Subject: Tapping chuck for our machining centres

We run rows of machining centres that tap steel housings, M4 to M12, with feed and rotation locked together. The lock is never perfect. At reversal the feed is out by up to 0.3 mm either way, the taps take the knock, and their flanks chip. We need a tapping chuck that absorbs this error and softens the reversal. We would take 1,500 a year.

At 0.3 mm of error the tap should feel no more than 250 N along its axis, also while it cuts at 20 Nm. A blunt tap can reach 35 Nm, and the chuck must survive that.

The spindle side is HSK-A63 to DIN 69893-1, with a coolant tube to DIN 69895. The front must take ER20 collets and nuts to ISO 15488, because our setters have the spanners and tighten to 30 Nm. Supply each chuck ready for an M10 tap to DIN 371 (10 mm shank, 8 mm square). Coolant goes through the tap at up to 70 bar. The mechanism must stay free of coolant and need no greasing by us.

Our fixtures are tight: at most 105 mm from spindle face to chuck front, and 38 mm diameter ahead of the gripper flange. The tool changer prefers 1.2 kg or less. Setters need at least 3 mm of tap length adjustment, reachable from either end. They should also be able to tell the chuck from a rigid one at a glance.

It may be a premium product if taps last longer. Your partner shop turns, mills and grinds tool holders in small batches; it has little money for dies or moulds, and one fitter assembles.

---

**What the tap feels**

Three things act on the tap at once: the feed error, the cutting torque and the coolant. The chuck has to keep them apart. The nose that holds the tap must move at least 0.3 mm each way, with under 250 N, while 20 Nm passes through it. I give it 0.5 mm, because coolant pressure will use up some of the travel.

A long compensating chuck with coil springs is the familiar answer. With 10 mm of travel it would need a 10 mm gap between body and nose where I need 1 mm. That alone would take my 95.5 mm to 104.5 mm, against a limit of 105, before the springs get any length. A short float fits the error and the room.

**Torque without drag**

The simplest drive is a set of sliding keys. At 20 Nm and a 9.3 mm radius they carry 20,000 / 9.3 = 2,150 N, and at a friction of 0.1 they drag with 215 N. That leaves 35 N for the springs, so sliding keys lose.

I use three 7 mm balls that roll along the axis between a straight track in the nose and one in a separate shoe. Rolling at a coefficient of about 0.005 gives some 11 N. At 35 Nm each ball carries 35,000 / (3 x 9.3) = 1,250 N. The tracks are gothic arches of 3.7 mm radius round the ball's radius of 3.5 mm. I estimate 3,400 MPa of contact pressure at 42 Nm, my own rating, against the usual static limit of 4,200 MPa. Above some 20 Nm the contact patch runs over the edge of the relief in the track's floor, which raises the pressure there, so this needs a test.

Tracks cut directly into the body's 19 mm bore would save the shoes, but a grinding point would have to work inside that bore. Shoes are ground in the open and drop in through windows after the nose is in place. A hardened sleeve backs them. The radial stack is 9.3 to the ball's centre, 3.9 to the track's relief, 1.8 of shoe and 2 of sleeve, which gives a 34 mm outside diameter.

**One spring for two directions**

Disc springs either side of a collar would centre the nose along the axis, but reversal would need a second set in rotation. Rubber round a pin does both. Three 4 mm dowels stand out of the nose midway between the balls, each in an HNBR cushion pressed into an oblong nest. Along the axis there is 2.8 mm of rubber beside the pin; at the sides there is 1.25 mm. I estimate 560 N/mm for the three together, so 0.3 mm costs 168 N.

After 0.5 mm the pin meets the wall of a 5 mm slot in the body, and steel takes over. The windows let the shoes turn by one degree each way, so at reversal the nose first turns against rubber, at about 2 Nm a degree by estimate. Then the shoes' flanks lie flat on the body.

**Coolant that must not push**

If coolant filled the room behind the nose, 70 bar on the 19 mm journal would push with 7 x 284 = 1,990 N and hold the nose on its stop. So a thin fixed pipe crosses the moving joint, and its seal is 4 mm across: 7 x 12.6 = 88 N. That shifts the nose forward by about 0.16 mm and leaves 0.34 mm in that direction.

The pipe can't be much thinner, since its 3 mm bore must pass a 2.5 mm hexagon key. Whatever weeps past its seals reaches a relief round the nose's rear end and leaves through a 2 mm drain in the neck. O-rings ahead of the drain, under the sleeve and at the front of the journal close off the greased chamber.

**Holding and setting the tap**

The ER20 cone, thread and nut follow their standard. The collet has a 7 mm long square at its rear, so the tap can't slip round in it; the collet itself holds by friction in the cone. An off-centre lip in the nut draws the collet out. A stepped disc with an O-ring seals round the shank; it suits one shank size, so it is changed with the collet. The nose has flats 22 mm across between body and nut. A spanner on them takes the nut's torque, which would otherwise pass through the balls.

Behind the tap sits a hollow M8x1 screw with a hexagon that a key reaches from either end. Its head stops on the nose at one end of its travel and on the collet at the other, 3.7 mm apart. An O-ring on its tail keeps it from creeping.

**Making 1,500 a year**

Body, nose and nut are 16MnCr5, turned from bar, milled and case hardened. The hard case suits taper, cone and tracks, and the core stays tough. Forging dies would be wasted at this volume. Ground faces need reliefs at their shoulders, and the tracks have a relief along the floor where the grinding point runs out. Journal, collet cone, screw lead-in and pipe bore of the nose are ground on one axis. The body's bore is honed to its nose with 0.01 mm of play; over about 27 mm of guide, that lets the chuck's front wander by about 0.02 mm to either side.

Sleeve and shoes are hardened 100Cr6. The collet is 42CrMo4 at a spring temper, slit from both ends. Length screw and tube ring are also 42CrMo4. Pipe, tube and disc are turned from 303 stainless, as they live in coolant. The front ring is 6061 aluminium, anodised green, and marks the chuck in the rack. The cushion needs the only mould, a small two-part one. Balls, dowels, O-rings and the snap ring are bought in standard sizes.

**Putting it together**

One fitter can do it by hand. Seals go on body and nose, and the greased nose slides in from the front. Pins go through the body into the nose, the cushions over them, then balls and shoes into their windows. The fitter picks the balls by size, so that the shoes spring the sleeve by 0.01 mm and nothing lies loose. The sleeve closes all six openings; front ring and snap ring hold it. From behind come the pipe, the coolant tube and its threaded ring. Last are the length screw and the nut, with disc and collet already clicked in.

**Check against the brief**

- Feed error, 0.3 mm each way: met dry, with 0.5 mm of travel. At 70 bar about 0.34 mm is left forward, but only by estimate: 0.3 mm needs cushions of at least 88 / 0.2 = 440 N/mm together. Their stiffness is to be tested with the softest rubber in tolerance, warm and after long use; if it falls short, the rubber must be harder.
- Axial force, 250 N: to be tested. By estimate it is about 180 N at 20 Nm, plus the O-rings' drag, if the coolant is on before the tap enters. If pressure comes on during the cut, its 88 N can bring the force to some 270 N, which misses the target. So the instructions that go out with each chuck call for full coolant pressure before the tap enters and until it has left the hole. That holds the force to 168 + 11 = 179 N and leaves 71 N for the O-rings.
- Softer reversal: to be tested. The price is a degree of give each way.
- 35 Nm: to be tested. The tracks are sized for 42 Nm, but without the extra pressure at the relief's edge. That has to be worked out before release, and the relief narrowed if it exceeds 4,200 MPa. With 30 Nm on the nut I estimate that the collet cone slips at 41 Nm or more.
- HSK-A63, coolant tube and ER20: drawn to the standards; to be confirmed with gauges. The coolant tube tilts by only about 0.9 degrees before it touches the port's floor, so its fit in the spindle is to be tested too; if it binds, the 0.2 mm gap to that floor must grow.
- M4 to M12: the M10 collet and disc are designed; the other sizes need their own pairs and are to be tested.
- Coolant at 70 bar: to be tested. It suits taps with a coolant bore. What passes the tap's end weeps out through the nut's thread, perhaps 0.1 l/min.
- Dry mechanism, no greasing: sealed, drained and greased for life; to be tested. Coolant at the drain means a worn pipe seal.
- Length to the front: met, 95.5 mm, and 96 mm with the nose fully forward.
- Diameter ahead of the flange: met, 34 mm against 38 mm.
- Mass: met, about 1 kg against 1.2 kg.
- Length adjustment: met, 3.7 mm against 3 mm, from either end.
- Recognition: met by the green ring.
- Cost: not costed. The six ground tracks are the expensive feature. A premium price depends on longer tap life, which isn't shown yet and takes a trial against your rigid chucks.
- Tooling and labour: tooling is met, with one small mould. Assembly is by hand, but 1,500 a year leave one fitter only about an hour for each, so a first batch has to be timed.

design.py (build123d, millimetres) builds the pieces and their assembly, and ends with product, the parts list, where each made piece names the folder of its shop programs. Its other words: bodies: what moves as one, the first standing still; joins: how the copies of a body hold; joints: a tree, each at 0 in the pose drawn; holds_by: the pair that keeps a setting, or hand, or load; flexible: thin and springy; stops: copies that meet at the end of a range; followers: pushed along until they touch; order: each copy with the way it comes from, and how far; show: about six seconds of the product at work; stands: false if it is held, hung or bolted down; mounted: what a wall, door or bench holds; comes_out: pulls right out; spins: how it spins; pushed: stays until it is moved on; bends: pressed aside as the other moves; part_of: the larger machine; yearly: how many are made in a year; spec: the ratings, loads, sizes and flows of such a product; turn: leaves its place by turning.

FILE: design.py
"""Synchro tapping chuck: HSK-A63 shank, floating ER20 nose. Each piece is built along z, toward the tap."""
from math import asin, cos, degrees, radians, sin, sqrt, tan

from build123d import *


EDGE, CHAMFER, ROOT_R = 0.4, 0.6, 0.5  # edge break, chamfer, root radius of grooves in hardened pieces
LEAD, LEAD_L = 0.4, 1.1  # 20 degree lead-in for O-rings
PLAY = 0.05  # sleeve and front ring on their seats, the pipe in the nose
BIG_CORD, BIG_GLAND, BIG_GLAND_W = 1.5, 1.2, 2  # O-ring cord, gland depth, gland width
CORD, GLAND, GLAND_W = 1, 0.75, 1.4  # 90 Shore A where they hold the coolant

# Shank, DIN 69893-1 HSK-A63; z = 0 is the face that seats on the spindle
TAPER_D, TAPER_AT, TAPER_L, TAPER_RATE = 48.01, 6.3, 32, 9.98
UNDERCUT_D, UNDERCUT_W = 47.4, 2.5
FLANGE_D, FLANGE_L = 63, 26
VEE_AT, VEE_ROOT_D, VEE_ROOT_W, VEE_ANGLE, ROLLER_D, OVER_ROLLERS = 18, 55, 3.75, 30, 7, 72.3
GROOVE_R = 1.1  # root of the gripper groove, and the snap ring's groove
HOLLOW_D, HOLLOW_FLOOR, HOLLOW_R = 34, 10, 1.2
CHAMBER_D, CHAMBER_R, GRIP_D, GRIP_AT, GRIP_ANGLE = 40, 8, 37, 18.13, 30  # clamping shoulder
KEY_W, KEY_DEPTHS, KEY_FLANK, KEY_FLARE, KEY_FLARE_R = 12.54, (10, 6), 20, 10, 3
SLOT_WIDTHS, SLOT_FLOOR, SLOT_START, FLOOR_R = (18, 16), 26.5, 5, 1
NOTCH_AT, NOTCH_R = 20, 8
CROSS_D, CROSS_AT, CROSS_SINK = 7.5, 9, 9
CHIP_D, CHIP_AT, CHIP_DEPTH = 10, 7, 5  # data chip pocket
PORT_D, PORT_PITCH, PORT_THREAD_END, PORT_FLOOR = 18, 1, 20, 21.5  # M18x1 for the coolant tube

# Front of the body, sleeve and front ring
NECK_D, NECK_END, NECK_R = 32, 31.5, 0.8
SLEEVE_D, SLEEVE_L = 34, 17
SLEEVE_BORE, SLEEVE_SEALS = 30, (32.6, 46)
RING_BORE, RING_L, RING_RECESS_D = 28, 5, 32.2
SNAP_WIRE, SNAP_GAP = 2, 3  # DIN 7993 A28
BODY_END, BEVEL_L, BEVEL_ANGLE, BEVEL_R = 58, 2.7, 25, 0.6
GUIDE_D = 19
GUIDE_PLAY, GUIDE_FLOOR, RELIEF_D, RELIEF_W = 0.01, 27.5, 20.2, 2.5  # the bore is honed to its nose
REAR_SEAL_AT, DRAIN_D = 31, 2  # the greased chamber ends at this seal; the room behind it drains through the neck

# Drive: three balls roll along the axis between tracks in the nose and in shoes, which the sleeve backs
FLOAT, TWIST = 0.5, 1  # mm and degrees each way
BALLS, BALL_AT, DRIVE_BALL, DRIVE_BALL_R = 3, 40, 7, 9.3  # R: from the axis
TRACK_R, TRACK_ANGLE, TRACK_RUN = 3.7, 45, 0.5
TRACK_RELIEF_D, TRACK_RELIEF_DEPTH = 4, 3.9  # run-out for the grinding point along a track's floor, below the ball's centre
SHOE_D, SHOE_AT, SHOE_PRELOAD = 10, 9.6, 0.01  # balls are picked to spring the sleeve by this, so they never lie loose
WINDOW_L, WINDOW_W, WINDOW_R = 10.3, 9.8, 3.2  # the shoes cross their windows by the twist

# Springing: opposite each ball a pin stands in a rubber cushion, thick along the axis and thin at the sides
PIN_D, PIN_L, PIN_LEAD, PIN_AT, PIN_PLAY = 4, 10, 0.6, 4.8, 0.02  # ISO 8734; it ends the float on the wall of its slot
NEST_L, NEST_W, NEST_AT, STOP_W = 9.6, 6.5, 10.8, 5.4
CUSHION_L, CUSHION_W, CUSHION_T, CUSHION_BORE = 10.2, 6.7, 2.8, 3.6  # 80 Shore A: together 560 N a mm and 2 Nm a degree

# Nose, ISO 15488 ER20 seat with M25x1.5 for 13.5; z = 0 is its mouth
NOSE_AT, NOSE_L = 82, 53.5
ER_D, ER_ANGLE, ER_BORE, ER_DEPTH = 20, 8, 12.5, 27
THREAD_D, THREAD_PITCH, THREAD_L, THREAD_EDGE = 25, 1.5, 13.5, 1
THREAD_RELIEF_D, THREAD_RELIEF_W, RELIEF_RAMP = 22.6, 3, 1
COLLAR_L, COLLAR_CONE, NOSE_FLATS, FLATS_END = 7.5, 2, 22, 15.2
GUIDE_SEAL_AT, STEM_SEAL_AT = 31, 52.2  # behind the mouth
SCREW_TAP_DEPTH, SCREW_DRILL_DEPTH, TAIL_BORE, TAIL_DEPTH = 37.8, 39.4, 6, 47.5
TAIL_LEAD_ANGLE, TAIL_LEAD_R = 20, 1  # leads the screw's O-ring from the thread's core into its bore

# Nut, ER20 with M25x1.5 and 30 degree seat, hexagon type; z = 0 is its front face
GAUGE_L, NUT_D, NUT_L, NUT_FLATS, NUT_FLATS_L, NUT_CONE = 95.5, 34, 24, 30, 15.5, 5.8
NUT_THREAD_END, NUT_RELIEF_D = 12, 26
SKIRT_D, SKIRT_L = 25.4, 1.5  # passes over the nose's collar, for the 4.4 that closes a collet by 1
LIP_AT, LIP_W, LIP_D, LIP_OFFSET = 7.8, 1.2, 20.8, 0.75  # off-centre extractor lip; the collet's head springs past it
RECESS_D, RECESS_W = 23.4, 2.1  # room for the collet's head; the seat runs out into it

# Collet, ISO 15488 B ER20, with the square of an M10 tap to DIN 371; z = 0 is its front face
COLLET_D, COLLET_L, HEAD_L, HEAD_LAND, HEAD_ANGLE = 21, 31.5, 4.8, 0.5, 30
WAIST_D, WAIST_W, COLLET_GAUGE = 17.4, 2.8, 11.2
SHANK_D, SQUARE, SQUARE_L, SQUARE_PILOT, RUNOUT_D, RUNOUT_W = 10, 8.05, 7, 8.3, 11.6, 3
SHANK_UNDER = 0.04  # a tap's h9 shank at its smallest: all that a tap collet has to close
SLITS, SLIT_W, FRONT_BRIDGE, REAR_BRIDGE = 4, 0.5, 3.5, 3.5  # slits from each end

# Sealing disc, flush with the nut's face and clear of the collet; z = 0 is its front face
DISC_D, DISC_T, DISC_HUB_D, DISC_HUB_L, DISC_PLAY, DISC_LEAD = 17, 2.1, 15, 0.9, 0.1, 0.3
DISC_GLAND, DISC_GLAND_W, DISC_SEAL_AT = 0.8, 1.2, 1.1  # a light squeeze, for changing by hand

# Length screw, M8x1; its head stops on the nose, as drawn, and on the collet; z = 0 is the face that the tap bears on
SCREW_D, SCREW_PITCH, SCREW_HEAD_D, SCREW_HEAD_L, SCREW_NECK_D, SCREW_NECK_L = 8, 1, 10, 3, 6.5, 2
SCREW_L, SCREW_THREAD_END, SCREW_TAIL_D, SCREW_SEAL_AT = 23, 11.5, 5.9, 22.2
SCREW_HEX, SCREW_HEX_L, SCREW_PILOT, SCREW_BORE = 2.55, 7, 2.6, 3

# Inner pipe, and coolant tube to DIN 69895 HSK63; z = 0 is the floor of the coolant port
PIPE_D, PIPE_BORE = 4, 3  # the 2.5 key passes, and 80 bar pushes the nose with only 100 N
PIPE_L, PIPE_LEAD, PIPE_FUNNEL, PIPE_HOLE = 12, 0.25, 7, 4.3
PIPE_HEAD_D, PIPE_HEAD_L, PIPE_HEAD_PLAY, PIPE_SEAL_AT = 10, 4, 0.08, 1.3
TUBE_D, TUBE_L, TUBE_BORE, TUBE_GAP, TUBE_PLAY = 12, 36, 8, 0.2, 0.03
TUBE_COLLAR_D, TUBE_COLLAR_L, TUBE_STUB_D = 14.4, 2.2, 10.5
LOCK_BORE, LOCK_RECESS_D, LOCK_NOSE_D, LOCK_NOSE_L = 12.3, 14.6, 16.6, 3
LOCK_SLOT_W, LOCK_SLOT_DEPTH = 3, 2

# Sizes that follow
AXIS_Z = FLANGE_D / 2
SEAT_D, SPIGOT_D = SLEEVE_BORE - PLAY, RING_BORE - PLAY
RING_AT = NECK_END + SLEEVE_L
SEAT_END = RING_AT - 0.2
SNAP_AT = RING_AT + RING_L - SNAP_WIRE / 2
BEVEL_D = SPIGOT_D - 2 * BEVEL_L * tan(radians(BEVEL_ANGLE))
VEE_APEX_D = OVER_ROLLERS - ROLLER_D - ROLLER_D / sin(radians(VEE_ANGLE))
VEE_W = (FLANGE_D - VEE_APEX_D) * tan(radians(VEE_ANGLE))
VEE_KNEE_D = VEE_APEX_D + VEE_ROOT_W / tan(radians(VEE_ANGLE))
CHAMBER_END = -sqrt(CHAMBER_R**2 - (CHAMBER_R - (CHAMBER_D - HOLLOW_D) / 2) ** 2)
DRAIN_AT = GUIDE_FLOOR + RELIEF_W / 2
STOP_L = PIN_D + 2 * FLOAT
CROWN_R = SLEEVE_BORE / 2 + SHOE_PRELOAD
TRACK_SIDE, TRACK_LIFT = ((TRACK_R - DRIVE_BALL / 2) * f(radians(TRACK_ANGLE)) for f in (cos, sin))
JOURNAL_D, JOURNAL_END = GUIDE_D - GUIDE_PLAY, -THREAD_L - COLLAR_L - COLLAR_CONE
ER_RUNOUT = -(ER_D - ER_BORE) / 2 / tan(radians(ER_ANGLE))
COLLET_AT = NOSE_AT + COLLET_GAUGE
SCREW_AT = NOSE_AT - ER_DEPTH + SCREW_HEAD_L
SCREW_CORE_D = SCREW_D - SCREW_PITCH
TAIL_LEAD_END = SCREW_DRILL_DEPTH + (SCREW_CORE_D - TAIL_BORE) / 2 / tan(radians(TAIL_LEAD_ANGLE))
RIM_SEAL_AT = DISC_HUB_L + DISC_GLAND_W / 2
LOCK_L, LOCK_RECESS_L = PORT_FLOOR - HOLLOW_FLOOR, BIG_GLAND + TUBE_COLLAR_L


def taper_d(z):
    return TAPER_D + (z + TAPER_AT) / TAPER_RATE


def grip_z(d):
    """The clamping shoulder inside the taper, at diameter d."""
    return -GRIP_AT + (d - GRIP_D) / 2 * tan(radians(GRIP_ANGLE))


def cone_d(z):
    """The 8 degree cone, z from its gauge plane."""
    return ER_D + 2 * z * tan(radians(ER_ANGLE))


def head_d(z):
    """The collet's 30 degree cone, z from its front."""
    return COLLET_D - 2 * (z + HEAD_L - HEAD_LAND) * tan(radians(HEAD_ANGLE))


def seat_z(d):
    """The nut's 30 degree seat, at diameter d."""
    return COLLET_AT - GAUGE_L - (d - head_d(0)) / 2 / tan(radians(HEAD_ANGLE))


def seat_d(z):
    return head_d(z + GAUGE_L - COLLET_AT)


def shoe_y(r):
    """A shoe's flank, r from the axis: twisted to its stop, it lies flat on the window's wall."""
    return WINDOW_W / 2 - r * tan(radians(TWIST))


def turn(*corners, mode=Mode.ADD):
    """Revolves a section given as (diameter, z) corners."""
    with BuildSketch(Plane.XZ) as section:
        Polygon(*[(d / 2, z) for d, z in corners], align=None)
    revolve(section.sketch, Axis.Z, mode=mode)


def recess(d0, d1, z, width, root=0):
    """Cuts a groove or bore from diameter d0 to its floor at d1, from z onward."""
    with BuildSketch(Plane.XZ) as section:
        with Locations(((d0 + d1) / 4, z + width / 2)):
            Rectangle(abs(d1 - d0) / 2, width)
        if root:
            fillet(section.vertices().group_by(Axis.X)[-1 if d1 > d0 else 0], root)
    revolve(section.sketch, Axis.Z, mode=Mode.SUBTRACT)


def rims(piece, *corners):
    """The circular edges at the given (diameter, z) corners."""
    return [e for e in piece.edges().filter_by(GeomType.CIRCLE)
            if any(abs(2 * e.radius - d) + abs(e.arc_center.Z - z) < 1e-3 for d, z in corners)]


def radial(angle, r, z):
    """A plane r from the axis that faces outward; its x runs along the axis."""
    out = Vector(cos(radians(angle)), sin(radians(angle)), 0)
    return Plane(out * r + Vector(0, 0, z), x_dir=(0, 0, 1), z_dir=out)


NEAR, FAR, TOP, BOTTOM = 270, 90, 180, 0
DRIVE_ANGLES = [TOP + k * 360 / BALLS for k in range(BALLS)]
CUSHION_ANGLES = [a + 180 for a in DRIVE_ANGLES]


def floored_cutter(outline, height):
    """The room that an end mill with a corner radius leaves above an outline."""
    with BuildPart() as cutter:
        extrude(outline, height)
        fillet(cutter.faces().sort_by(Axis.Z)[0].edges(), FLOOR_R)
    return cutter.part


def key_outline():
    """A drive slot seen along the axis, on the +y side: parallel flanks that flare outward."""
    reach = 8
    flank, tip = (KEY_W / 2, KEY_FLANK), (KEY_W / 2 + reach, KEY_FLANK + reach * tan(radians(KEY_FLARE)))
    half = [(KEY_W / 2, HOLLOW_D / 4), flank, tip, (tip[0], FLANGE_D / 2)]
    with BuildSketch() as outline:
        Polygon(*half, *[(-x, y) for x, y in reversed(half)], align=None)
        fillet(outline.vertices(), KEY_FLARE_R)
    return outline.sketch


def track_cutter():
    """A ball track round a ball at the origin, open toward +z: two arcs and a relief in its floor, straight along x, with round ends."""
    with BuildPart() as track:
        with BuildSketch(Plane.YZ) as section:
            with Locations((-TRACK_SIDE, TRACK_LIFT)):
                Circle(TRACK_R)
            with Locations((TRACK_SIDE, TRACK_LIFT)):
                Circle(TRACK_R, mode=Mode.INTERSECT)
            with Locations((0, TRACK_LIFT)):
                Rectangle(2 * (TRACK_R - TRACK_SIDE), TRACK_R, align=(Align.CENTER, Align.MIN))
            with Locations((0, TRACK_RELIEF_D / 2 - TRACK_RELIEF_DEPTH)):
                Circle(TRACK_RELIEF_D / 2)
        extrude(amount=TRACK_RUN, both=True)
        end = revolve(split(section.sketch, Plane.XZ, Keep.BOTTOM, mode=Mode.PRIVATE), Axis.Z, 180, mode=Mode.PRIVATE)
        add([Pos(-TRACK_RUN, 0, 0) * end, Pos(TRACK_RUN, 0, 0) * Rot(0, 0, 180) * end])
    return track.part


def make_body():
    with BuildPart() as body:
        turn((0, -TAPER_L), (taper_d(-TAPER_L), -TAPER_L), (taper_d(0), 0), (FLANGE_D, 0), (FLANGE_D, FLANGE_L),
             (NECK_D, FLANGE_L), (NECK_D, NECK_END), (SEAT_D, NECK_END), (SEAT_D, SEAT_END), (SPIGOT_D, SEAT_END),
             (SPIGOT_D, BODY_END - BEVEL_L), (BEVEL_D, BODY_END), (0, BODY_END))
        recess(FLANGE_D, UNDERCUT_D, -UNDERCUT_W, UNDERCUT_W, ROOT_R)
        # gripper groove
        flank = [(FLANGE_D, VEE_W / 2), (VEE_KNEE_D, VEE_ROOT_W / 2), (VEE_ROOT_D, VEE_ROOT_W / 2)]
        turn(*[(d, VEE_AT - w) for d, w in flank], *[(d, VEE_AT + w) for d, w in reversed(flank)], mode=Mode.SUBTRACT)
        fillet(rims(body, *[(VEE_ROOT_D, VEE_AT + s * VEE_ROOT_W / 2) for s in (-1, 1)]), GROOVE_R)
        fillet(rims(body, (NECK_D, FLANGE_L)), NECK_R)
        fillet(rims(body, (BEVEL_D, BODY_END)), BEVEL_R)
        # hollow for the spindle's fingers
        with BuildSketch(Plane.XZ):
            with BuildLine():
                rear = Polyline((0, -TAPER_L), (HOLLOW_D / 2, -TAPER_L), (HOLLOW_D / 2, grip_z(HOLLOW_D)),
                                (CHAMBER_D / 2, grip_z(CHAMBER_D)), (CHAMBER_D / 2, CHAMBER_END))
                blend = TangentArc(rear @ 1, (HOLLOW_D / 2, 0), tangent=(0, 1))
                Polyline(blend @ 1, (HOLLOW_D / 2, HOLLOW_FLOOR), (0, HOLLOW_FLOOR), rear @ 0)
            make_face()
        revolve(axis=Axis.Z, mode=Mode.SUBTRACT)
        fillet(rims(body, (HOLLOW_D, HOLLOW_FLOOR)), HOLLOW_R)
        # coolant port, seat of the pipe, guide bore with its grinding relief
        recess(0, PORT_D, HOLLOW_FLOOR, PORT_THREAD_END - HOLLOW_FLOOR)
        recess(0, PORT_D - PORT_PITCH, PORT_THREAD_END, PORT_FLOOR - PORT_THREAD_END)
        recess(0, PIPE_HEAD_D, PORT_FLOOR, PIPE_HEAD_L)
        recess(0, PIPE_HOLE, PORT_FLOOR, GUIDE_FLOOR - PORT_FLOOR)
        recess(0, GUIDE_D, GUIDE_FLOOR, BODY_END - GUIDE_FLOOR)
        recess(0, RELIEF_D, GUIDE_FLOOR, RELIEF_W, ROOT_R)
        recess(0, GUIDE_D + 2 * BIG_GLAND, REAR_SEAL_AT, BIG_GLAND_W)
        chamfer(rims(body, (taper_d(-TAPER_L), -TAPER_L), (HOLLOW_D, -TAPER_L)), CHAMFER)
        chamfer(rims(body, (FLANGE_D, 0), (FLANGE_D, FLANGE_L), (SEAT_D, SEAT_END), (PIPE_HEAD_D, PORT_FLOOR)), EDGE)
        turn((GUIDE_D, BODY_END - LEAD_L), (GUIDE_D + 2 * LEAD, BODY_END), (GUIDE_D, BODY_END), mode=Mode.SUBTRACT)
        for z in SLEEVE_SEALS:
            recess(SLEEVE_BORE, SLEEVE_BORE - 2 * GLAND, z, GLAND_W)
        with Locations((0, 0, SNAP_AT)):
            Torus((RING_BORE - SNAP_WIRE) / 2 + GROOVE_R, GROOVE_R, mode=Mode.SUBTRACT)
        # drive slots, flange slots and cross holes, near and far
        for side, depth, width in zip((NEAR, FAR), KEY_DEPTHS, SLOT_WIDTHS):
            with Locations(Plane((0, 0, depth - TAPER_L), x_dir=radial(side, 0, 0).y_dir, z_dir=(0, 0, -1))):
                add(floored_cutter(key_outline().rotate(Axis.Z, 180), depth + 1), mode=Mode.SUBTRACT)
            with BuildSketch(mode=Mode.PRIVATE) as slot:
                SlotOverall(2 * FLANGE_L, width, align=(Align.MIN, Align.CENTER))
            with Locations(radial(side, SLOT_FLOOR, SLOT_START)):
                add(floored_cutter(slot.sketch, FLANGE_L), mode=Mode.SUBTRACT)
            with Locations(radial(side, taper_d(-CROSS_AT) / 2 + 1, -CROSS_AT)):
                CounterSinkHole(CROSS_D / 2, CROSS_SINK / 2 + 1, depth=HOLLOW_D / 4, counter_sink_angle=90)
        # index notch and chip pocket
        with BuildSketch(mode=Mode.PRIVATE) as notch:
            with Locations((0, -NOTCH_AT)):
                SlotOverall(2 * FLANGE_L, 2 * NOTCH_R, align=(Align.MIN, Align.MAX))
        with Locations(radial(FAR, NOTCH_AT, SLOT_START)):
            add(floored_cutter(notch.sketch, FLANGE_L), mode=Mode.SUBTRACT)
        with BuildSketch(mode=Mode.PRIVATE) as chip:
            Circle(CHIP_D / 2)
        with Locations(radial(BOTTOM, FLANGE_D / 2 - CHIP_DEPTH, CHIP_AT)):
            add(floored_cutter(chip.sketch, CHIP_DEPTH + 1), mode=Mode.SUBTRACT)
        # windows for the shoes, nests for the cushions with the pins' stop slots, drain
        with BuildSketch(*[radial(a, GUIDE_D / 4, BALL_AT) for a in DRIVE_ANGLES]):
            RectangleRounded(WINDOW_L, WINDOW_W, WINDOW_R)
        with BuildSketch(*[radial(a, NEST_AT, BALL_AT) for a in CUSHION_ANGLES]):
            SlotOverall(NEST_L, NEST_W)
        with BuildSketch(*[radial(a, GUIDE_D / 4, BALL_AT) for a in CUSHION_ANGLES]):
            SlotOverall(STOP_W, STOP_L, rotation=90)
        extrude(amount=SLEEVE_BORE, mode=Mode.SUBTRACT)
        with Locations(radial(FAR, NECK_D / 2, DRAIN_AT)):
            Hole(DRAIN_D / 2, NECK_D / 4)
    return body.part


def make_nose():
    with BuildPart() as nose:
        ramp, relief_end = (THREAD_D - THREAD_RELIEF_D) / 2, THREAD_RELIEF_W - THREAD_L
        turn((0, -NOSE_L), (JOURNAL_D - 2 * LEAD, -NOSE_L), (JOURNAL_D, LEAD_L - NOSE_L), (JOURNAL_D, JOURNAL_END),
             (THREAD_D, JOURNAL_END + COLLAR_CONE), (THREAD_D, -THREAD_L), (THREAD_RELIEF_D, RELIEF_RAMP - THREAD_L),
             (THREAD_RELIEF_D, relief_end), (THREAD_D, relief_end + ramp), (THREAD_D, 0), (0, 0))
        chamfer(rims(nose, (THREAD_D, 0)), THREAD_EDGE)
        # collet cone, thread of the length screw, lead-in and bore for its tail, bore for the pipe
        turn((0, 0), (ER_D, 0), (ER_BORE, ER_RUNOUT), (ER_BORE, -ER_DEPTH), (0, -ER_DEPTH), mode=Mode.SUBTRACT)
        recess(0, SCREW_D, -SCREW_TAP_DEPTH, SCREW_TAP_DEPTH)
        turn((0, 0), (SCREW_CORE_D, 0), (SCREW_CORE_D, -SCREW_DRILL_DEPTH), (TAIL_BORE, -TAIL_LEAD_END), (TAIL_BORE, -TAIL_DEPTH),
             (0, -TAIL_DEPTH), mode=Mode.SUBTRACT)
        fillet(rims(nose, (TAIL_BORE, -TAIL_LEAD_END)), TAIL_LEAD_R)
        recess(0, PIPE_D, -NOSE_L, NOSE_L)
        chamfer(rims(nose, (PIPE_D, -NOSE_L)), EDGE)
        recess(GUIDE_D, GUIDE_D - 2 * BIG_GLAND, -GUIDE_SEAL_AT, BIG_GLAND_W)
        recess(0, PIPE_D + 2 * GLAND, -STEM_SEAL_AT, GLAND_W)
        with Locations(*[radial(a, DRIVE_BALL_R, BALL_AT - NOSE_AT) for a in DRIVE_ANGLES]):
            add(track_cutter(), mode=Mode.SUBTRACT)
        with Locations(*[radial(a, GUIDE_D / 2, BALL_AT - NOSE_AT) for a in CUSHION_ANGLES]):
            Hole((PIN_D + PIN_PLAY) / 2, GUIDE_D / 2 - PIN_AT)
        # spanner flats with a 45 degree run-out
        with BuildSketch(Plane.XZ):
            Polygon((NOSE_FLATS / 2, JOURNAL_END), (NOSE_FLATS / 2 + 2, JOURNAL_END), (NOSE_FLATS / 2 + 2, 2 - FLATS_END),
                    (NOSE_FLATS / 2, -FLATS_END), align=None)
            mirror(about=Plane.YZ)
        extrude(amount=THREAD_D, both=True, mode=Mode.SUBTRACT)
    return nose.part


def make_sleeve():
    with BuildPart() as sleeve:
        turn((SLEEVE_BORE + 2 * LEAD, 0), (SLEEVE_D, 0), (SLEEVE_D, SLEEVE_L), (SLEEVE_BORE, SLEEVE_L), (SLEEVE_BORE, LEAD_L))
        chamfer(rims(sleeve, (SLEEVE_D, 0)), EDGE)
        chamfer(rims(sleeve, (SLEEVE_D, SLEEVE_L)), EDGE / 2)
    return sleeve.part


def make_front_ring():
    with BuildPart() as ring:
        turn((RING_BORE, 0), (SLEEVE_D, 0), (SLEEVE_D, RING_L), (RING_BORE, RING_L))
        recess(0, RING_RECESS_D, RING_L - SNAP_WIRE, SNAP_WIRE)
        chamfer(rims(ring, (SLEEVE_D, 0), (SLEEVE_D, RING_L), (RING_BORE, 0)), EDGE)
    return ring.part


def make_nut():
    with BuildPart() as nut:
        turn((0, -NUT_L), (NUT_D, -NUT_L), (NUT_D, 0), (0, 0))
        chamfer(rims(nut, (NUT_D, 0)), NUT_CONE)
        chamfer(rims(nut, (NUT_D, -NUT_L)), CHAMFER)
        # stepped bore for the disc with its gland, seat for the collet, recess, thread with its relief and skirt
        seat_end = RECESS_W - LIP_AT
        turn((0, 0), (DISC_HUB_D, 0), (DISC_HUB_D, -DISC_HUB_L), (DISC_D, -DISC_HUB_L), (DISC_D, seat_z(DISC_D)),
             (seat_d(seat_end), seat_end), (0, seat_end), mode=Mode.SUBTRACT)
        recess(0, DISC_D + 2 * DISC_GLAND, -RIM_SEAL_AT - DISC_GLAND_W / 2, DISC_GLAND_W)
        recess(0, RECESS_D, -LIP_AT, RECESS_W, ROOT_R)
        recess(0, NUT_RELIEF_D, -NUT_THREAD_END, NUT_THREAD_END - LIP_AT - LIP_W, ROOT_R)
        recess(0, THREAD_D, -NUT_L, NUT_L - NUT_THREAD_END)
        recess(0, SKIRT_D, -NUT_L, SKIRT_L)
        with BuildSketch(Plane.XY.offset(-LIP_AT)):
            with Locations((LIP_OFFSET, 0)):
                Circle(LIP_D / 2)
        extrude(amount=-LIP_W, mode=Mode.SUBTRACT)
        chamfer(rims(nut, (LIP_D, -LIP_AT - LIP_W)), EDGE)
        # six flats with a 45 degree run-out
        rise = (NUT_D - NUT_FLATS) / 2 + 1
        for k in range(6):
            with BuildSketch(Plane.XZ.rotated((0, 0, NEAR + 60 * k))):
                Polygon((NUT_FLATS / 2, 0), (NUT_FLATS / 2, -NUT_FLATS_L), (NUT_FLATS / 2 + rise, -NUT_FLATS_L - rise),
                        (NUT_FLATS / 2 + rise, 0), align=None)
            extrude(amount=NUT_D / 2, both=True, mode=Mode.SUBTRACT)
    return nut.part


def make_collet():
    with BuildPart() as collet:
        cone_at, rear_d = -HEAD_L - WAIST_W, cone_d(COLLET_GAUGE - COLLET_L)
        turn((SHANK_D, 0), (head_d(0), 0), (COLLET_D, HEAD_LAND - HEAD_L), (COLLET_D, -HEAD_L), (WAIST_D, -HEAD_L),
             (WAIST_D, cone_at), (cone_d(COLLET_GAUGE + cone_at), cone_at), (rear_d, -COLLET_L),
             (SQUARE_PILOT, -COLLET_L), (SQUARE_PILOT, SQUARE_L - COLLET_L), (SHANK_D, SQUARE_L - COLLET_L))
        chamfer(rims(collet, (rear_d, -COLLET_L)), EDGE)
        chamfer(rims(collet, (SHANK_D, 0)), EDGE / 2)
        recess(0, RUNOUT_D, SQUARE_L - COLLET_L, RUNOUT_W)
        with BuildSketch(Plane.XY.offset(-COLLET_L)):
            Rectangle(SQUARE, SQUARE)
        extrude(amount=SQUARE_L, mode=Mode.SUBTRACT)
        # slits from alternate ends; those from the rear run through the square's corners
        for start, angle, bridge in ((0, 0, REAR_BRIDGE - COLLET_L), (-COLLET_L, 180 / SLITS, -FRONT_BRIDGE)):
            with BuildSketch(Plane.XY.offset(start)):
                with PolarLocations(COLLET_D / 4, SLITS, angle):
                    Rectangle(COLLET_D / 2 + 1, SLIT_W)
            extrude(amount=bridge - start, mode=Mode.SUBTRACT)
    return collet.part


def make_sealing_disc():
    with BuildPart() as disc:  # the coolant presses its step against the nut
        bore, hub, rim = SHANK_D + DISC_PLAY, DISC_HUB_D - DISC_PLAY, DISC_D - DISC_PLAY
        turn((bore, 0), (hub, 0), (hub, -DISC_HUB_L), (rim, -DISC_HUB_L), (rim, -DISC_T), (bore, -DISC_T))
        chamfer(rims(disc, (rim, -DISC_HUB_L)), DISC_LEAD)
        chamfer(rims(disc, (bore, 0)), EDGE / 2)
        recess(0, SHANK_D + 2 * DISC_GLAND, -DISC_SEAL_AT - DISC_GLAND_W / 2, DISC_GLAND_W)
    return disc.part


def make_length_screw():
    with BuildPart() as screw:
        turn((SCREW_PILOT, 0), (SCREW_HEAD_D, 0), (SCREW_HEAD_D, -SCREW_HEAD_L), (SCREW_D, -SCREW_HEAD_L), (SCREW_D, -SCREW_THREAD_END),
             (SCREW_TAIL_D, -SCREW_THREAD_END), (SCREW_TAIL_D, -SCREW_L), (SCREW_PILOT, -SCREW_L))
        recess(SCREW_D, SCREW_NECK_D, -SCREW_HEAD_L - SCREW_NECK_L, SCREW_NECK_L)
        chamfer(rims(screw, (SCREW_HEAD_D, 0)), EDGE / 2)
        chamfer(rims(screw, (SCREW_D, -SCREW_THREAD_END)), CHAMFER)
        recess(TAIL_BORE, TAIL_BORE - 2 * GLAND, -SCREW_SEAL_AT, GLAND_W)
        recess(0, SCREW_BORE, -SCREW_L, SCREW_L - SCREW_HEX_L)
        with BuildSketch():
            RegularPolygon(SCREW_HEX / 2, 6, major_radius=False)
        extrude(amount=-SCREW_HEX_L, mode=Mode.SUBTRACT)
    return screw.part


def make_coolant_pipe():
    with BuildPart() as pipe:
        head, stem = PIPE_HEAD_D - PIPE_HEAD_PLAY, PIPE_D - PLAY
        turn((PIPE_BORE, 0), (head, 0), (head, PIPE_HEAD_L), (stem, PIPE_HEAD_L), (stem, PIPE_L - LEAD_L),
             (stem - 2 * PIPE_LEAD, PIPE_L), (PIPE_BORE, PIPE_L))
        chamfer(rims(pipe, (head, PIPE_HEAD_L)), EDGE)
        chamfer(rims(pipe, (PIPE_BORE, 0)), (PIPE_FUNNEL - PIPE_BORE) / 2)  # leads the key in
        recess(PIPE_HEAD_D, PIPE_HEAD_D - 2 * GLAND, PIPE_SEAL_AT, GLAND_W)
    return pipe.part


def make_coolant_tube():
    with BuildPart() as tube:
        d, collar_at = TUBE_D - TUBE_PLAY, -BIG_GLAND - TUBE_COLLAR_L
        turn((TUBE_BORE, -TUBE_L), (d - 2 * LEAD, -TUBE_L), (d, LEAD_L - TUBE_L), (d, collar_at), (TUBE_COLLAR_D, collar_at),
             (TUBE_COLLAR_D, -BIG_GLAND), (TUBE_STUB_D, -BIG_GLAND), (TUBE_STUB_D, -TUBE_GAP), (TUBE_BORE, -TUBE_GAP))
    return tube.part


def make_tube_ring():
    with BuildPart() as ring:
        turn((LOCK_BORE, 0), (LOCK_NOSE_D, 0), (LOCK_NOSE_D, -LOCK_NOSE_L), (PORT_D, (LOCK_NOSE_D - PORT_D) / 2 - LOCK_NOSE_L),
             (PORT_D, -LOCK_L), (LOCK_BORE, -LOCK_L))
        chamfer(rims(ring, (PORT_D, -LOCK_L)), CHAMFER)
        # the tube's collar bears on the step between its recess and the gland
        recess(0, LOCK_RECESS_D, -LOCK_RECESS_L, LOCK_RECESS_L)
        recess(0, TUBE_D + 2 * GLAND, -LOCK_RECESS_L - GLAND_W, GLAND_W)
        with BuildSketch(Plane.XY.offset(-LOCK_L)):  # slots for the fitting key
            Rectangle(PORT_D + 2, LOCK_SLOT_W)
            Rectangle(LOCK_SLOT_W, PORT_D + 2)
        extrude(amount=LOCK_SLOT_DEPTH, mode=Mode.SUBTRACT)
    return ring.part


def make_track_shoe():
    with BuildPart() as shoe:  # z runs outward from the chuck's axis, x along it
        with BuildSketch(Plane.YZ):
            Polygon(*[(side * shoe_y(r), r) for side in (1, -1) for r in (SHOE_AT, CROWN_R + 1)[::side]], align=None)
            Circle(CROWN_R, mode=Mode.INTERSECT)
        extrude(amount=SHOE_D, both=True)
        Cylinder(SHOE_D / 2, 4 * CROWN_R, mode=Mode.INTERSECT)
        with Locations((0, 0, DRIVE_BALL_R)):
            add(track_cutter(), rotation=(180, 0, 0), mode=Mode.SUBTRACT)
    return shoe.part


def make_cushion():
    with BuildPart() as cushion:  # drawn free, and so into its pin and nest by the preload
        with BuildSketch():
            SlotOverall(CUSHION_L, CUSHION_W)
        extrude(amount=CUSHION_T)
        Hole(CUSHION_BORE / 2)
        fillet(cushion.faces().sort_by(Axis.Z)[0].edges(), ROOT_R)
    return cushion.part


def make_stop_pin():
    with BuildPart() as pin:
        Cylinder(PIN_D / 2, PIN_L, align=(Align.CENTER, Align.CENTER, Align.MIN))
        chamfer(rims(pin, (PIN_D, 0)), PIN_LEAD * tan(radians(15)), PIN_LEAD, reference=pin.faces().sort_by(Axis.Z)[0])
        fillet(rims(pin, (PIN_D, PIN_L)), EDGE)
    return pin.part


def make_drive_ball():
    with BuildPart() as ball:
        Sphere(DRIVE_BALL / 2)
    return ball.part


def make_o_ring(bore, cord):
    with BuildPart() as ring:
        Torus((bore + cord) / 2, cord / 2)
    return ring.part


def make_snap_ring():
    gap = degrees(2 * asin(SNAP_GAP / RING_BORE))
    with BuildPart() as ring:
        Torus(RING_BORE / 2, SNAP_WIRE / 2, major_angle=360 - gap, rotation=(0, 0, FAR + gap / 2))
    return ring.part


O_RINGS = {"Sleeve seal": (28.5, CORD), "Guide seal": (16.5, BIG_CORD), "Rear seal": (18.5, BIG_CORD),  # bore and cord
           "Head seal": (8.5, CORD), "Stem seal": (3.8, CORD), "Screw seal": (4.5, CORD), "Port seal": (10.5, BIG_CORD),
           "Tube seal": (11.5, CORD), "Disc seal": (10, CORD), "Rim seal": (17, CORD)}


def at(z):
    """The chuck lies along x, the spindle face at x = 0."""
    return Location((z, 0, AXIS_Z), (0, 90, 0))


def around(angle, r):
    return at(0) * radial(angle, r, BALL_AT).location


def outward(angle):
    return [0, sin(radians(angle)), -cos(radians(angle))]


if __name__ == "__main__":
    seal = {name: make_o_ring(*size) for name, size in O_RINGS.items()}
    drive_ball, shoe, pin, cushion = make_drive_ball(), make_track_shoe(), make_stop_pin(), make_cushion()
    assembly = Compound(children=[
        at(0) * make_body(),  # Body-1
        at(NOSE_AT) * make_nose(),  # Nose-1
        at(NECK_END) * make_sleeve(),  # Sleeve-1
        at(RING_AT) * make_front_ring(),  # Front ring-1
        at(SNAP_AT) * make_snap_ring(),  # Snap ring-1
        at(GAUGE_L) * make_nut(),  # Nut-1
        at(COLLET_AT) * make_collet(),  # Collet-1
        at(GAUGE_L) * make_sealing_disc(),  # Sealing disc-1
        at(SCREW_AT) * make_length_screw(),  # Length screw-1
        at(PORT_FLOOR) * make_coolant_pipe(),  # Coolant pipe-1
        at(PORT_FLOOR) * make_coolant_tube(),  # Coolant tube-1
        at(PORT_FLOOR) * make_tube_ring(),  # Tube ring-1
        *[around(a, DRIVE_BALL_R) * drive_ball for a in DRIVE_ANGLES],  # Drive ball
        *[around(a, 0) * shoe for a in DRIVE_ANGLES],  # Track shoe
        *[around(a, PIN_AT) * pin for a in CUSHION_ANGLES],  # Stop pin
        *[around(a, NEST_AT) * cushion for a in CUSHION_ANGLES],  # Cushion
        *[at(z + GLAND_W / 2) * seal["Sleeve seal"] for z in SLEEVE_SEALS],  # Sleeve seal
        at(NOSE_AT - GUIDE_SEAL_AT + BIG_GLAND_W / 2) * seal["Guide seal"],  # Guide seal-1
        at(REAR_SEAL_AT + BIG_GLAND_W / 2) * seal["Rear seal"],  # Rear seal-1
        at(PORT_FLOOR + PIPE_SEAL_AT + GLAND_W / 2) * seal["Head seal"],  # Head seal-1
        at(NOSE_AT - STEM_SEAL_AT + GLAND_W / 2) * seal["Stem seal"],  # Stem seal-1
        at(SCREW_AT - SCREW_SEAL_AT + GLAND_W / 2) * seal["Screw seal"],  # Screw seal-1
        at(PORT_FLOOR - BIG_GLAND / 2) * seal["Port seal"],  # Port seal-1
        at(PORT_FLOOR - LOCK_RECESS_L - GLAND_W / 2) * seal["Tube seal"],  # Tube seal-1
        at(GAUGE_L - DISC_SEAL_AT) * seal["Disc seal"],  # Disc seal-1
        at(GAUGE_L - RIM_SEAL_AT) * seal["Rim seal"],  # Rim seal-1
    ])


def thread(male, d, pitch, z0, z1):
    return {"male": male, "d": d, "pitch": pitch, "from": [0, 0, z0], "to": [0, 0, z1]}


def on_axis(x):
    return [x, 0, AXIS_Z]


FRONT, REAR = [1, 0, 0], [-1, 0, 0]
COLLET_TIGHT = -SHANK_UNDER / 2 / tan(radians(ER_ANGLE))
NUT_TIGHT, NUT_OFF = COLLET_TIGHT / THREAD_PITCH * 360, 8 * 360  # degrees from snug: the collet closed on the tap, and the nut off its thread
SCREW_OUT = (COLLET_AT - COLLET_L - SCREW_AT) / SCREW_PITCH * 360  # its O-ring stays in the bore all the way
COPIES = range(1, BALLS + 1)
CASE, ALLOY, STAINLESS = "case-hardening steel 16MnCr5", "alloy steel 42CrMo4", "stainless steel 303"
product = {
    "name": "Synchro tapping chuck HSK-A63, ER20",
    "yearly": 1500,
    "part_of": "machining centre",
    "stands": False,
    "mounted": ["Body-1"],
    "pieces": {
        "Body": {"folder": "body", "material": CASE, "finish": "ground steel",
                 "threads": [thread(False, PORT_D, PORT_PITCH, HOLLOW_FLOOR, PORT_THREAD_END)]},
        "Nose": {"folder": "nose", "material": CASE, "finish": "ground steel",
                 "threads": [thread(True, THREAD_D, THREAD_PITCH, 0, THREAD_RELIEF_W - THREAD_L),
                             thread(False, SCREW_D, SCREW_PITCH, -ER_DEPTH, -SCREW_TAP_DEPTH)]},
        "Sleeve": {"folder": "sleeve", "material": "bearing steel 100Cr6", "finish": "blackened steel"},
        "Front ring": {"folder": "front_ring", "material": "aluminium 6061-T6", "finish": "#55a868 anodised aluminium"},
        "Nut": {"folder": "nut", "material": CASE, "finish": "blackened steel",
                "threads": [thread(False, THREAD_D, THREAD_PITCH, SKIRT_L - NUT_L, -NUT_THREAD_END)]},
        "Collet": {"folder": "collet", "material": ALLOY, "finish": "ground steel"},
        "Sealing disc": {"folder": "sealing_disc", "material": STAINLESS, "finish": "stainless steel"},
        "Length screw": {"folder": "length_screw", "material": ALLOY, "finish": "blackened steel",
                         "threads": [thread(True, SCREW_D, SCREW_PITCH, -SCREW_HEAD_L - SCREW_NECK_L, -SCREW_THREAD_END)]},
        "Coolant pipe": {"folder": "coolant_pipe", "material": STAINLESS, "finish": "stainless steel"},
        "Coolant tube": {"folder": "coolant_tube", "material": STAINLESS, "finish": "stainless steel"},
        "Tube ring": {"folder": "tube_ring", "material": ALLOY, "finish": "blackened steel",
                      "threads": [thread(True, PORT_D, PORT_PITCH, -LOCK_NOSE_L, -LOCK_L)]},
        "Track shoe": {"folder": "track_shoe", "material": "bearing steel 100Cr6", "finish": "ground steel"},
        "Cushion": {"folder": "cushion", "material": "rubber HNBR", "finish": "black rubber"},
        "Drive ball": {"bought": f"BALL {DRIVE_BALL}"},
        "Stop pin": {"bought": f"hardened dowel pin {PIN_D} m6 x {PIN_L}, steel, ISO 8734", "material": "hardened steel, 60 HRC",
                     "finish": "ground steel", "grams": 1},
        "Snap ring": {"bought": "round wire snap ring DIN 7993 A28, on a shaft 28, wire 2", "material": "spring steel",
                      "finish": "steel", "grams": 2.1, "flexible": True},
        **{name: {"bought": f"ORING {bore}x{cord}", "material": "rubber FKM"} for name, (bore, cord) in O_RINGS.items()},
    },
    "bodies": {
        "shank": ["Body-1"],
        "shoes": [f"{piece}-{k}" for piece in ("Track shoe", "Drive ball") for k in COPIES],  # the balls roll by half the float
        "nose": ["Nose-1", "Guide seal-1", "Stem seal-1", *[f"Stop pin-{k}" for k in COPIES]],
        "nut": ["Nut-1", "Sealing disc-1", "Disc seal-1", "Rim seal-1"],
        "collet": ["Collet-1"],
        "screw": ["Length screw-1", "Screw seal-1"],
    },
    "joins": [["Snap ring-1", "Body-1", "snap"], *[[f"Cushion-{k}", "Body-1", "press"] for k in COPIES]],
    "joints": [
        {"name": "twist", "type": "hinge", "on": "shank", "moves": "shoes", "at": on_axis(BALL_AT), "axis": FRONT,
         "range": [-TWIST, TWIST], "holds_by": "load"},
        {"name": "float", "type": "slide", "on": "shoes", "moves": "nose", "at": on_axis(BALL_AT), "axis": FRONT,
         "range": [-FLOAT, FLOAT], "holds_by": "load"},
        {"name": "nut", "type": "screw", "on": "nose", "moves": "nut", "at": on_axis(NOSE_AT), "axis": FRONT,
         "pitch": THREAD_PITCH, "range": [NUT_TIGHT, NUT_OFF], "comes_out": True},  # thread friction holds it
        {"name": "collet", "type": "slide", "on": "nose", "moves": "collet", "at": on_axis(NOSE_AT), "axis": FRONT,
         "range": [COLLET_TIGHT, 12], "comes_out": True},
        {"name": "length", "type": "screw", "on": "nose", "moves": "screw", "at": on_axis(SCREW_AT), "axis": FRONT,
         "pitch": SCREW_PITCH, "range": [0, SCREW_OUT], "holds_by": ["Screw seal-1", "Nose-1"]},
    ],
    "spins": {"axis": FRONT, "at": on_axis(0)},
    "stops": [*[{"joint": "float", "at": way * FLOAT, "between": ["Stop pin-1", "Body-1"]} for way in (-1, 1)],
              *[{"joint": "twist", "at": way * TWIST, "between": ["Track shoe-1", "Body-1"]} for way in (-1, 1)],
              {"joint": "length", "at": 0, "between": ["Length screw-1", "Nose-1"]},
              {"joint": "length", "at": SCREW_OUT, "between": ["Length screw-1", "Collet-1"]}],
    "followers": [{"joint": "collet", "between": ["Collet-1", "Nut-1"], "pushed": True}],
    "bends": [[f"Cushion-{k}", f"Stop pin-{k}"] for k in COPIES],
    "order": [
        {"put": ["Body-1"]},
        {"put": ["Sleeve seal-1", "Sleeve seal-2", "Rear seal-1"], "from": FRONT, "travel": 30},
        {"group": "nose", "steps": [
            {"put": ["Nose-1"]},
            {"put": ["Guide seal-1", "Stem seal-1"], "from": REAR, "travel": 30}]},
        {"put": ["@nose"], "from": FRONT, "travel": 35},
        *[{"put": [f"{piece}-{k}"], "from": outward(a), "travel": 15} for piece in ("Stop pin", "Cushion") for k, a in zip(COPIES, CUSHION_ANGLES)],
        *[{"put": [f"{piece}-{k}"], "from": outward(a), "travel": 15} for piece in ("Drive ball", "Track shoe") for k, a in zip(COPIES, DRIVE_ANGLES)],
        {"put": ["Sleeve-1"], "from": FRONT, "travel": 55},
        {"put": ["Front ring-1"], "from": FRONT, "travel": 40},
        {"put": ["Snap ring-1"], "from": FRONT, "travel": 35},
        {"group": "pipe", "steps": [{"put": ["Coolant pipe-1"]}, {"put": ["Head seal-1"], "from": REAR, "travel": 6}]},
        {"put": ["@pipe"], "from": REAR, "travel": 75},
        {"group": "tube", "steps": [
            {"put": ["Coolant tube-1"]},
            {"put": ["Port seal-1"], "from": FRONT, "travel": 5},
            {"put": ["Tube seal-1"], "from": REAR, "travel": 36}]},
        {"put": ["@tube"], "from": REAR, "travel": 60},
        {"put": ["Tube ring-1"], "from": REAR, "travel": 60},
        {"group": "screw", "steps": [{"put": ["Length screw-1"]}, {"put": ["Screw seal-1"], "from": REAR, "travel": 5}]},
        {"put": ["@screw"], "from": FRONT, "travel": 50},
        {"group": "disc", "steps": [{"put": ["Sealing disc-1"]}, {"put": ["Disc seal-1"], "from": FRONT, "travel": 5}]},
        {"group": "nut", "steps": [
            {"put": ["Nut-1"]},
            {"put": ["Rim seal-1"], "from": FRONT, "travel": 5},
            {"put": ["@disc"], "from": REAR, "travel": 30},
            {"put": ["Collet-1"], "turn": {"at": [GAUGE_L - NUT_THREAD_END, 0, AXIS_Z + 5.5], "axis": [0, 1, 0], "angle": 9},
             "path": [[-3.5, 0, 0], [-20, 0, -LIP_OFFSET]]}]},  # hooked under the lip at a tilt, it clicks in
        {"put": ["@nut"], "from": FRONT, "travel": 30},
    ],
    "show": [
        {"move": {"nut": NUT_OFF}, "seconds": 1.2},
        {"move": {"nut": 0}, "seconds": 1.2},
        {"move": {"spin": 540, "float": -FLOAT, "twist": -TWIST}, "seconds": 1.6},
        {"move": {"spin": 0, "float": FLOAT, "twist": TWIST}, "seconds": 1.6},
        {"move": {"float": 0, "twist": 0}, "seconds": 0.4},
    ],
    "spec": {
        "size": [TAPER_L + GAUGE_L, FLANGE_D, FLANGE_D],
        "grams": 1000,
        "mates": [["Body-1", "HSK-A63 holder"], ["Nose-1", "ER20 chuck"], ["Collet-1", "ER20 collet"],
                  ["Nut-1", "ER20 nut", on_axis(NOSE_AT), FRONT]],
        "loads": [{"joint": "twist", "newton_metres": 42}, {"joint": "nut", "newton_metres": 35},
                  {"joint": "length", "newton_metres": 4}, {"in": "Coolant pipe-1", "bar": 80}],
        # for taps with a coolant bore; as on any ER sealing nut, the loaded thread throttles what gets past the tap's end
        "flows": [{"of": "coolant", "bar": 80, "in": on_axis(PORT_FLOOR - TUBE_L + 1), "out": on_axis(GAUGE_L - 1), "bore": 2.5}],
    },
}
